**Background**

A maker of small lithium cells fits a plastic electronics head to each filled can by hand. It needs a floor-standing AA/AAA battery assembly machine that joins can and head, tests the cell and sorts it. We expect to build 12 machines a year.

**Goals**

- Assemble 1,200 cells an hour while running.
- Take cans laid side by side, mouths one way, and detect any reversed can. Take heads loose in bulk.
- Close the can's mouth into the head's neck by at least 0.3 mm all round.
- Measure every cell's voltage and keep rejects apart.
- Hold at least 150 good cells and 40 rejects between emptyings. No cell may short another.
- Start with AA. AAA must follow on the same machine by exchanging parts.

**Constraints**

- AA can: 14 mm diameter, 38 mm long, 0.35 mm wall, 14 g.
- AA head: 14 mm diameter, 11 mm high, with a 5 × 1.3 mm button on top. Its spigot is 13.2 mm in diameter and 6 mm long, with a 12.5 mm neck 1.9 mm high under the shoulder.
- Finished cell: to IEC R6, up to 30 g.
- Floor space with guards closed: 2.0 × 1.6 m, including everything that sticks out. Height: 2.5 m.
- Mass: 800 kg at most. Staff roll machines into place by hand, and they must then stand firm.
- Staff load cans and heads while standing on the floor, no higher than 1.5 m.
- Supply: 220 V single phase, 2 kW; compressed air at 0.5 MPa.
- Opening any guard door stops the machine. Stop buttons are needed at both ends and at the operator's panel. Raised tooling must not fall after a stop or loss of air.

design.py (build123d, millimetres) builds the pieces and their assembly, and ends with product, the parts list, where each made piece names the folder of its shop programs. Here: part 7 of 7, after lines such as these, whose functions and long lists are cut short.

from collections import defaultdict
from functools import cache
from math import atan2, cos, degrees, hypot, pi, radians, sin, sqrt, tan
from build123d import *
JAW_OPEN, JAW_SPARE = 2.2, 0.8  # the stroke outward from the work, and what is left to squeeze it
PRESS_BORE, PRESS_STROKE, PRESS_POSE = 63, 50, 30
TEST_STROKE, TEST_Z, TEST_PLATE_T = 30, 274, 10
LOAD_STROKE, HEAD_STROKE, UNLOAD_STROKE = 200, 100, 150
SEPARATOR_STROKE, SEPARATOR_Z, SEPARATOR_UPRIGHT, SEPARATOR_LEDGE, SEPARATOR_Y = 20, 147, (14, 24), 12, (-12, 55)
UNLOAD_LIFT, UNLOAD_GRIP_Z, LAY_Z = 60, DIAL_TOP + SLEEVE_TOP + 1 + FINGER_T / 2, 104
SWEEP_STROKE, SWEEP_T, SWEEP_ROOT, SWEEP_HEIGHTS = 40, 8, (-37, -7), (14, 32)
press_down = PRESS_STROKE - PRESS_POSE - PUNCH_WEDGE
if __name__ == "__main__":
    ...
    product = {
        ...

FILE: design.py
        "show": [
            {"move": {"press": press_down, "test head": TEST_STROKE, "turner": 90, "roller": 60, "head gripper": JAW_OPEN, "load gripper": JAW_OPEN, "unload traverse": -UNLOAD_STROKE}, "seconds": 0.7},
            {"move": {"press": -PRESS_POSE, "test head": 0, "load lift": 40, "head lift": 40, "wrist": 90, "unload lift": UNLOAD_LIFT, "sweeper": -SWEEP_STROKE}, "seconds": 0.7},
            {"move": {"load gripper": 0, "head gripper": 0, "unload gripper": JAW_OPEN}, "seconds": 0.3},
            {"move": {"load gripper": JAW_OPEN, "head gripper": JAW_OPEN, "sweeper": 0}, "seconds": 0.4},
            {"move": {"load lift": 0, "head lift": 0, "unload lift": 0}, "seconds": 0.4},
            {"move": {"dial": 45, "load traverse": LOAD_STROKE, "head traverse": HEAD_STROKE, "turner": 0, "wrist": 0, "separator": -SEPARATOR_STROKE, "roller": 120, "belt": 500}, "seconds": 0.8},
            {"move": {"load lift": 40, "head lift": 40, "press": press_down, "test head": TEST_STROKE, "pusher": 50, "unload traverse": 0, "unload gripper": 0, "belt": 1000}, "seconds": 0.8},
            {"move": {"load lift": 0, "head lift": 0, "press": -PRESS_POSE, "test head": 0, "pusher": 0, "separator": 0, "sweeper": -SWEEP_STROKE}, "seconds": 0.7},
            {"move": {"dial": 90, "load traverse": 0, "head traverse": 0, "roller": 180, "sweeper": 0}, "seconds": 0.8},
            {"move": {"front left door": 85, "front middle door": 85, "front right door": 85}, "seconds": 0.8},
        ],
        "spec": {"grams": 655000, "volts": 220, "watts": 2000, "mates": [["Monitor plate-1", "VESA 75"]]},
    }
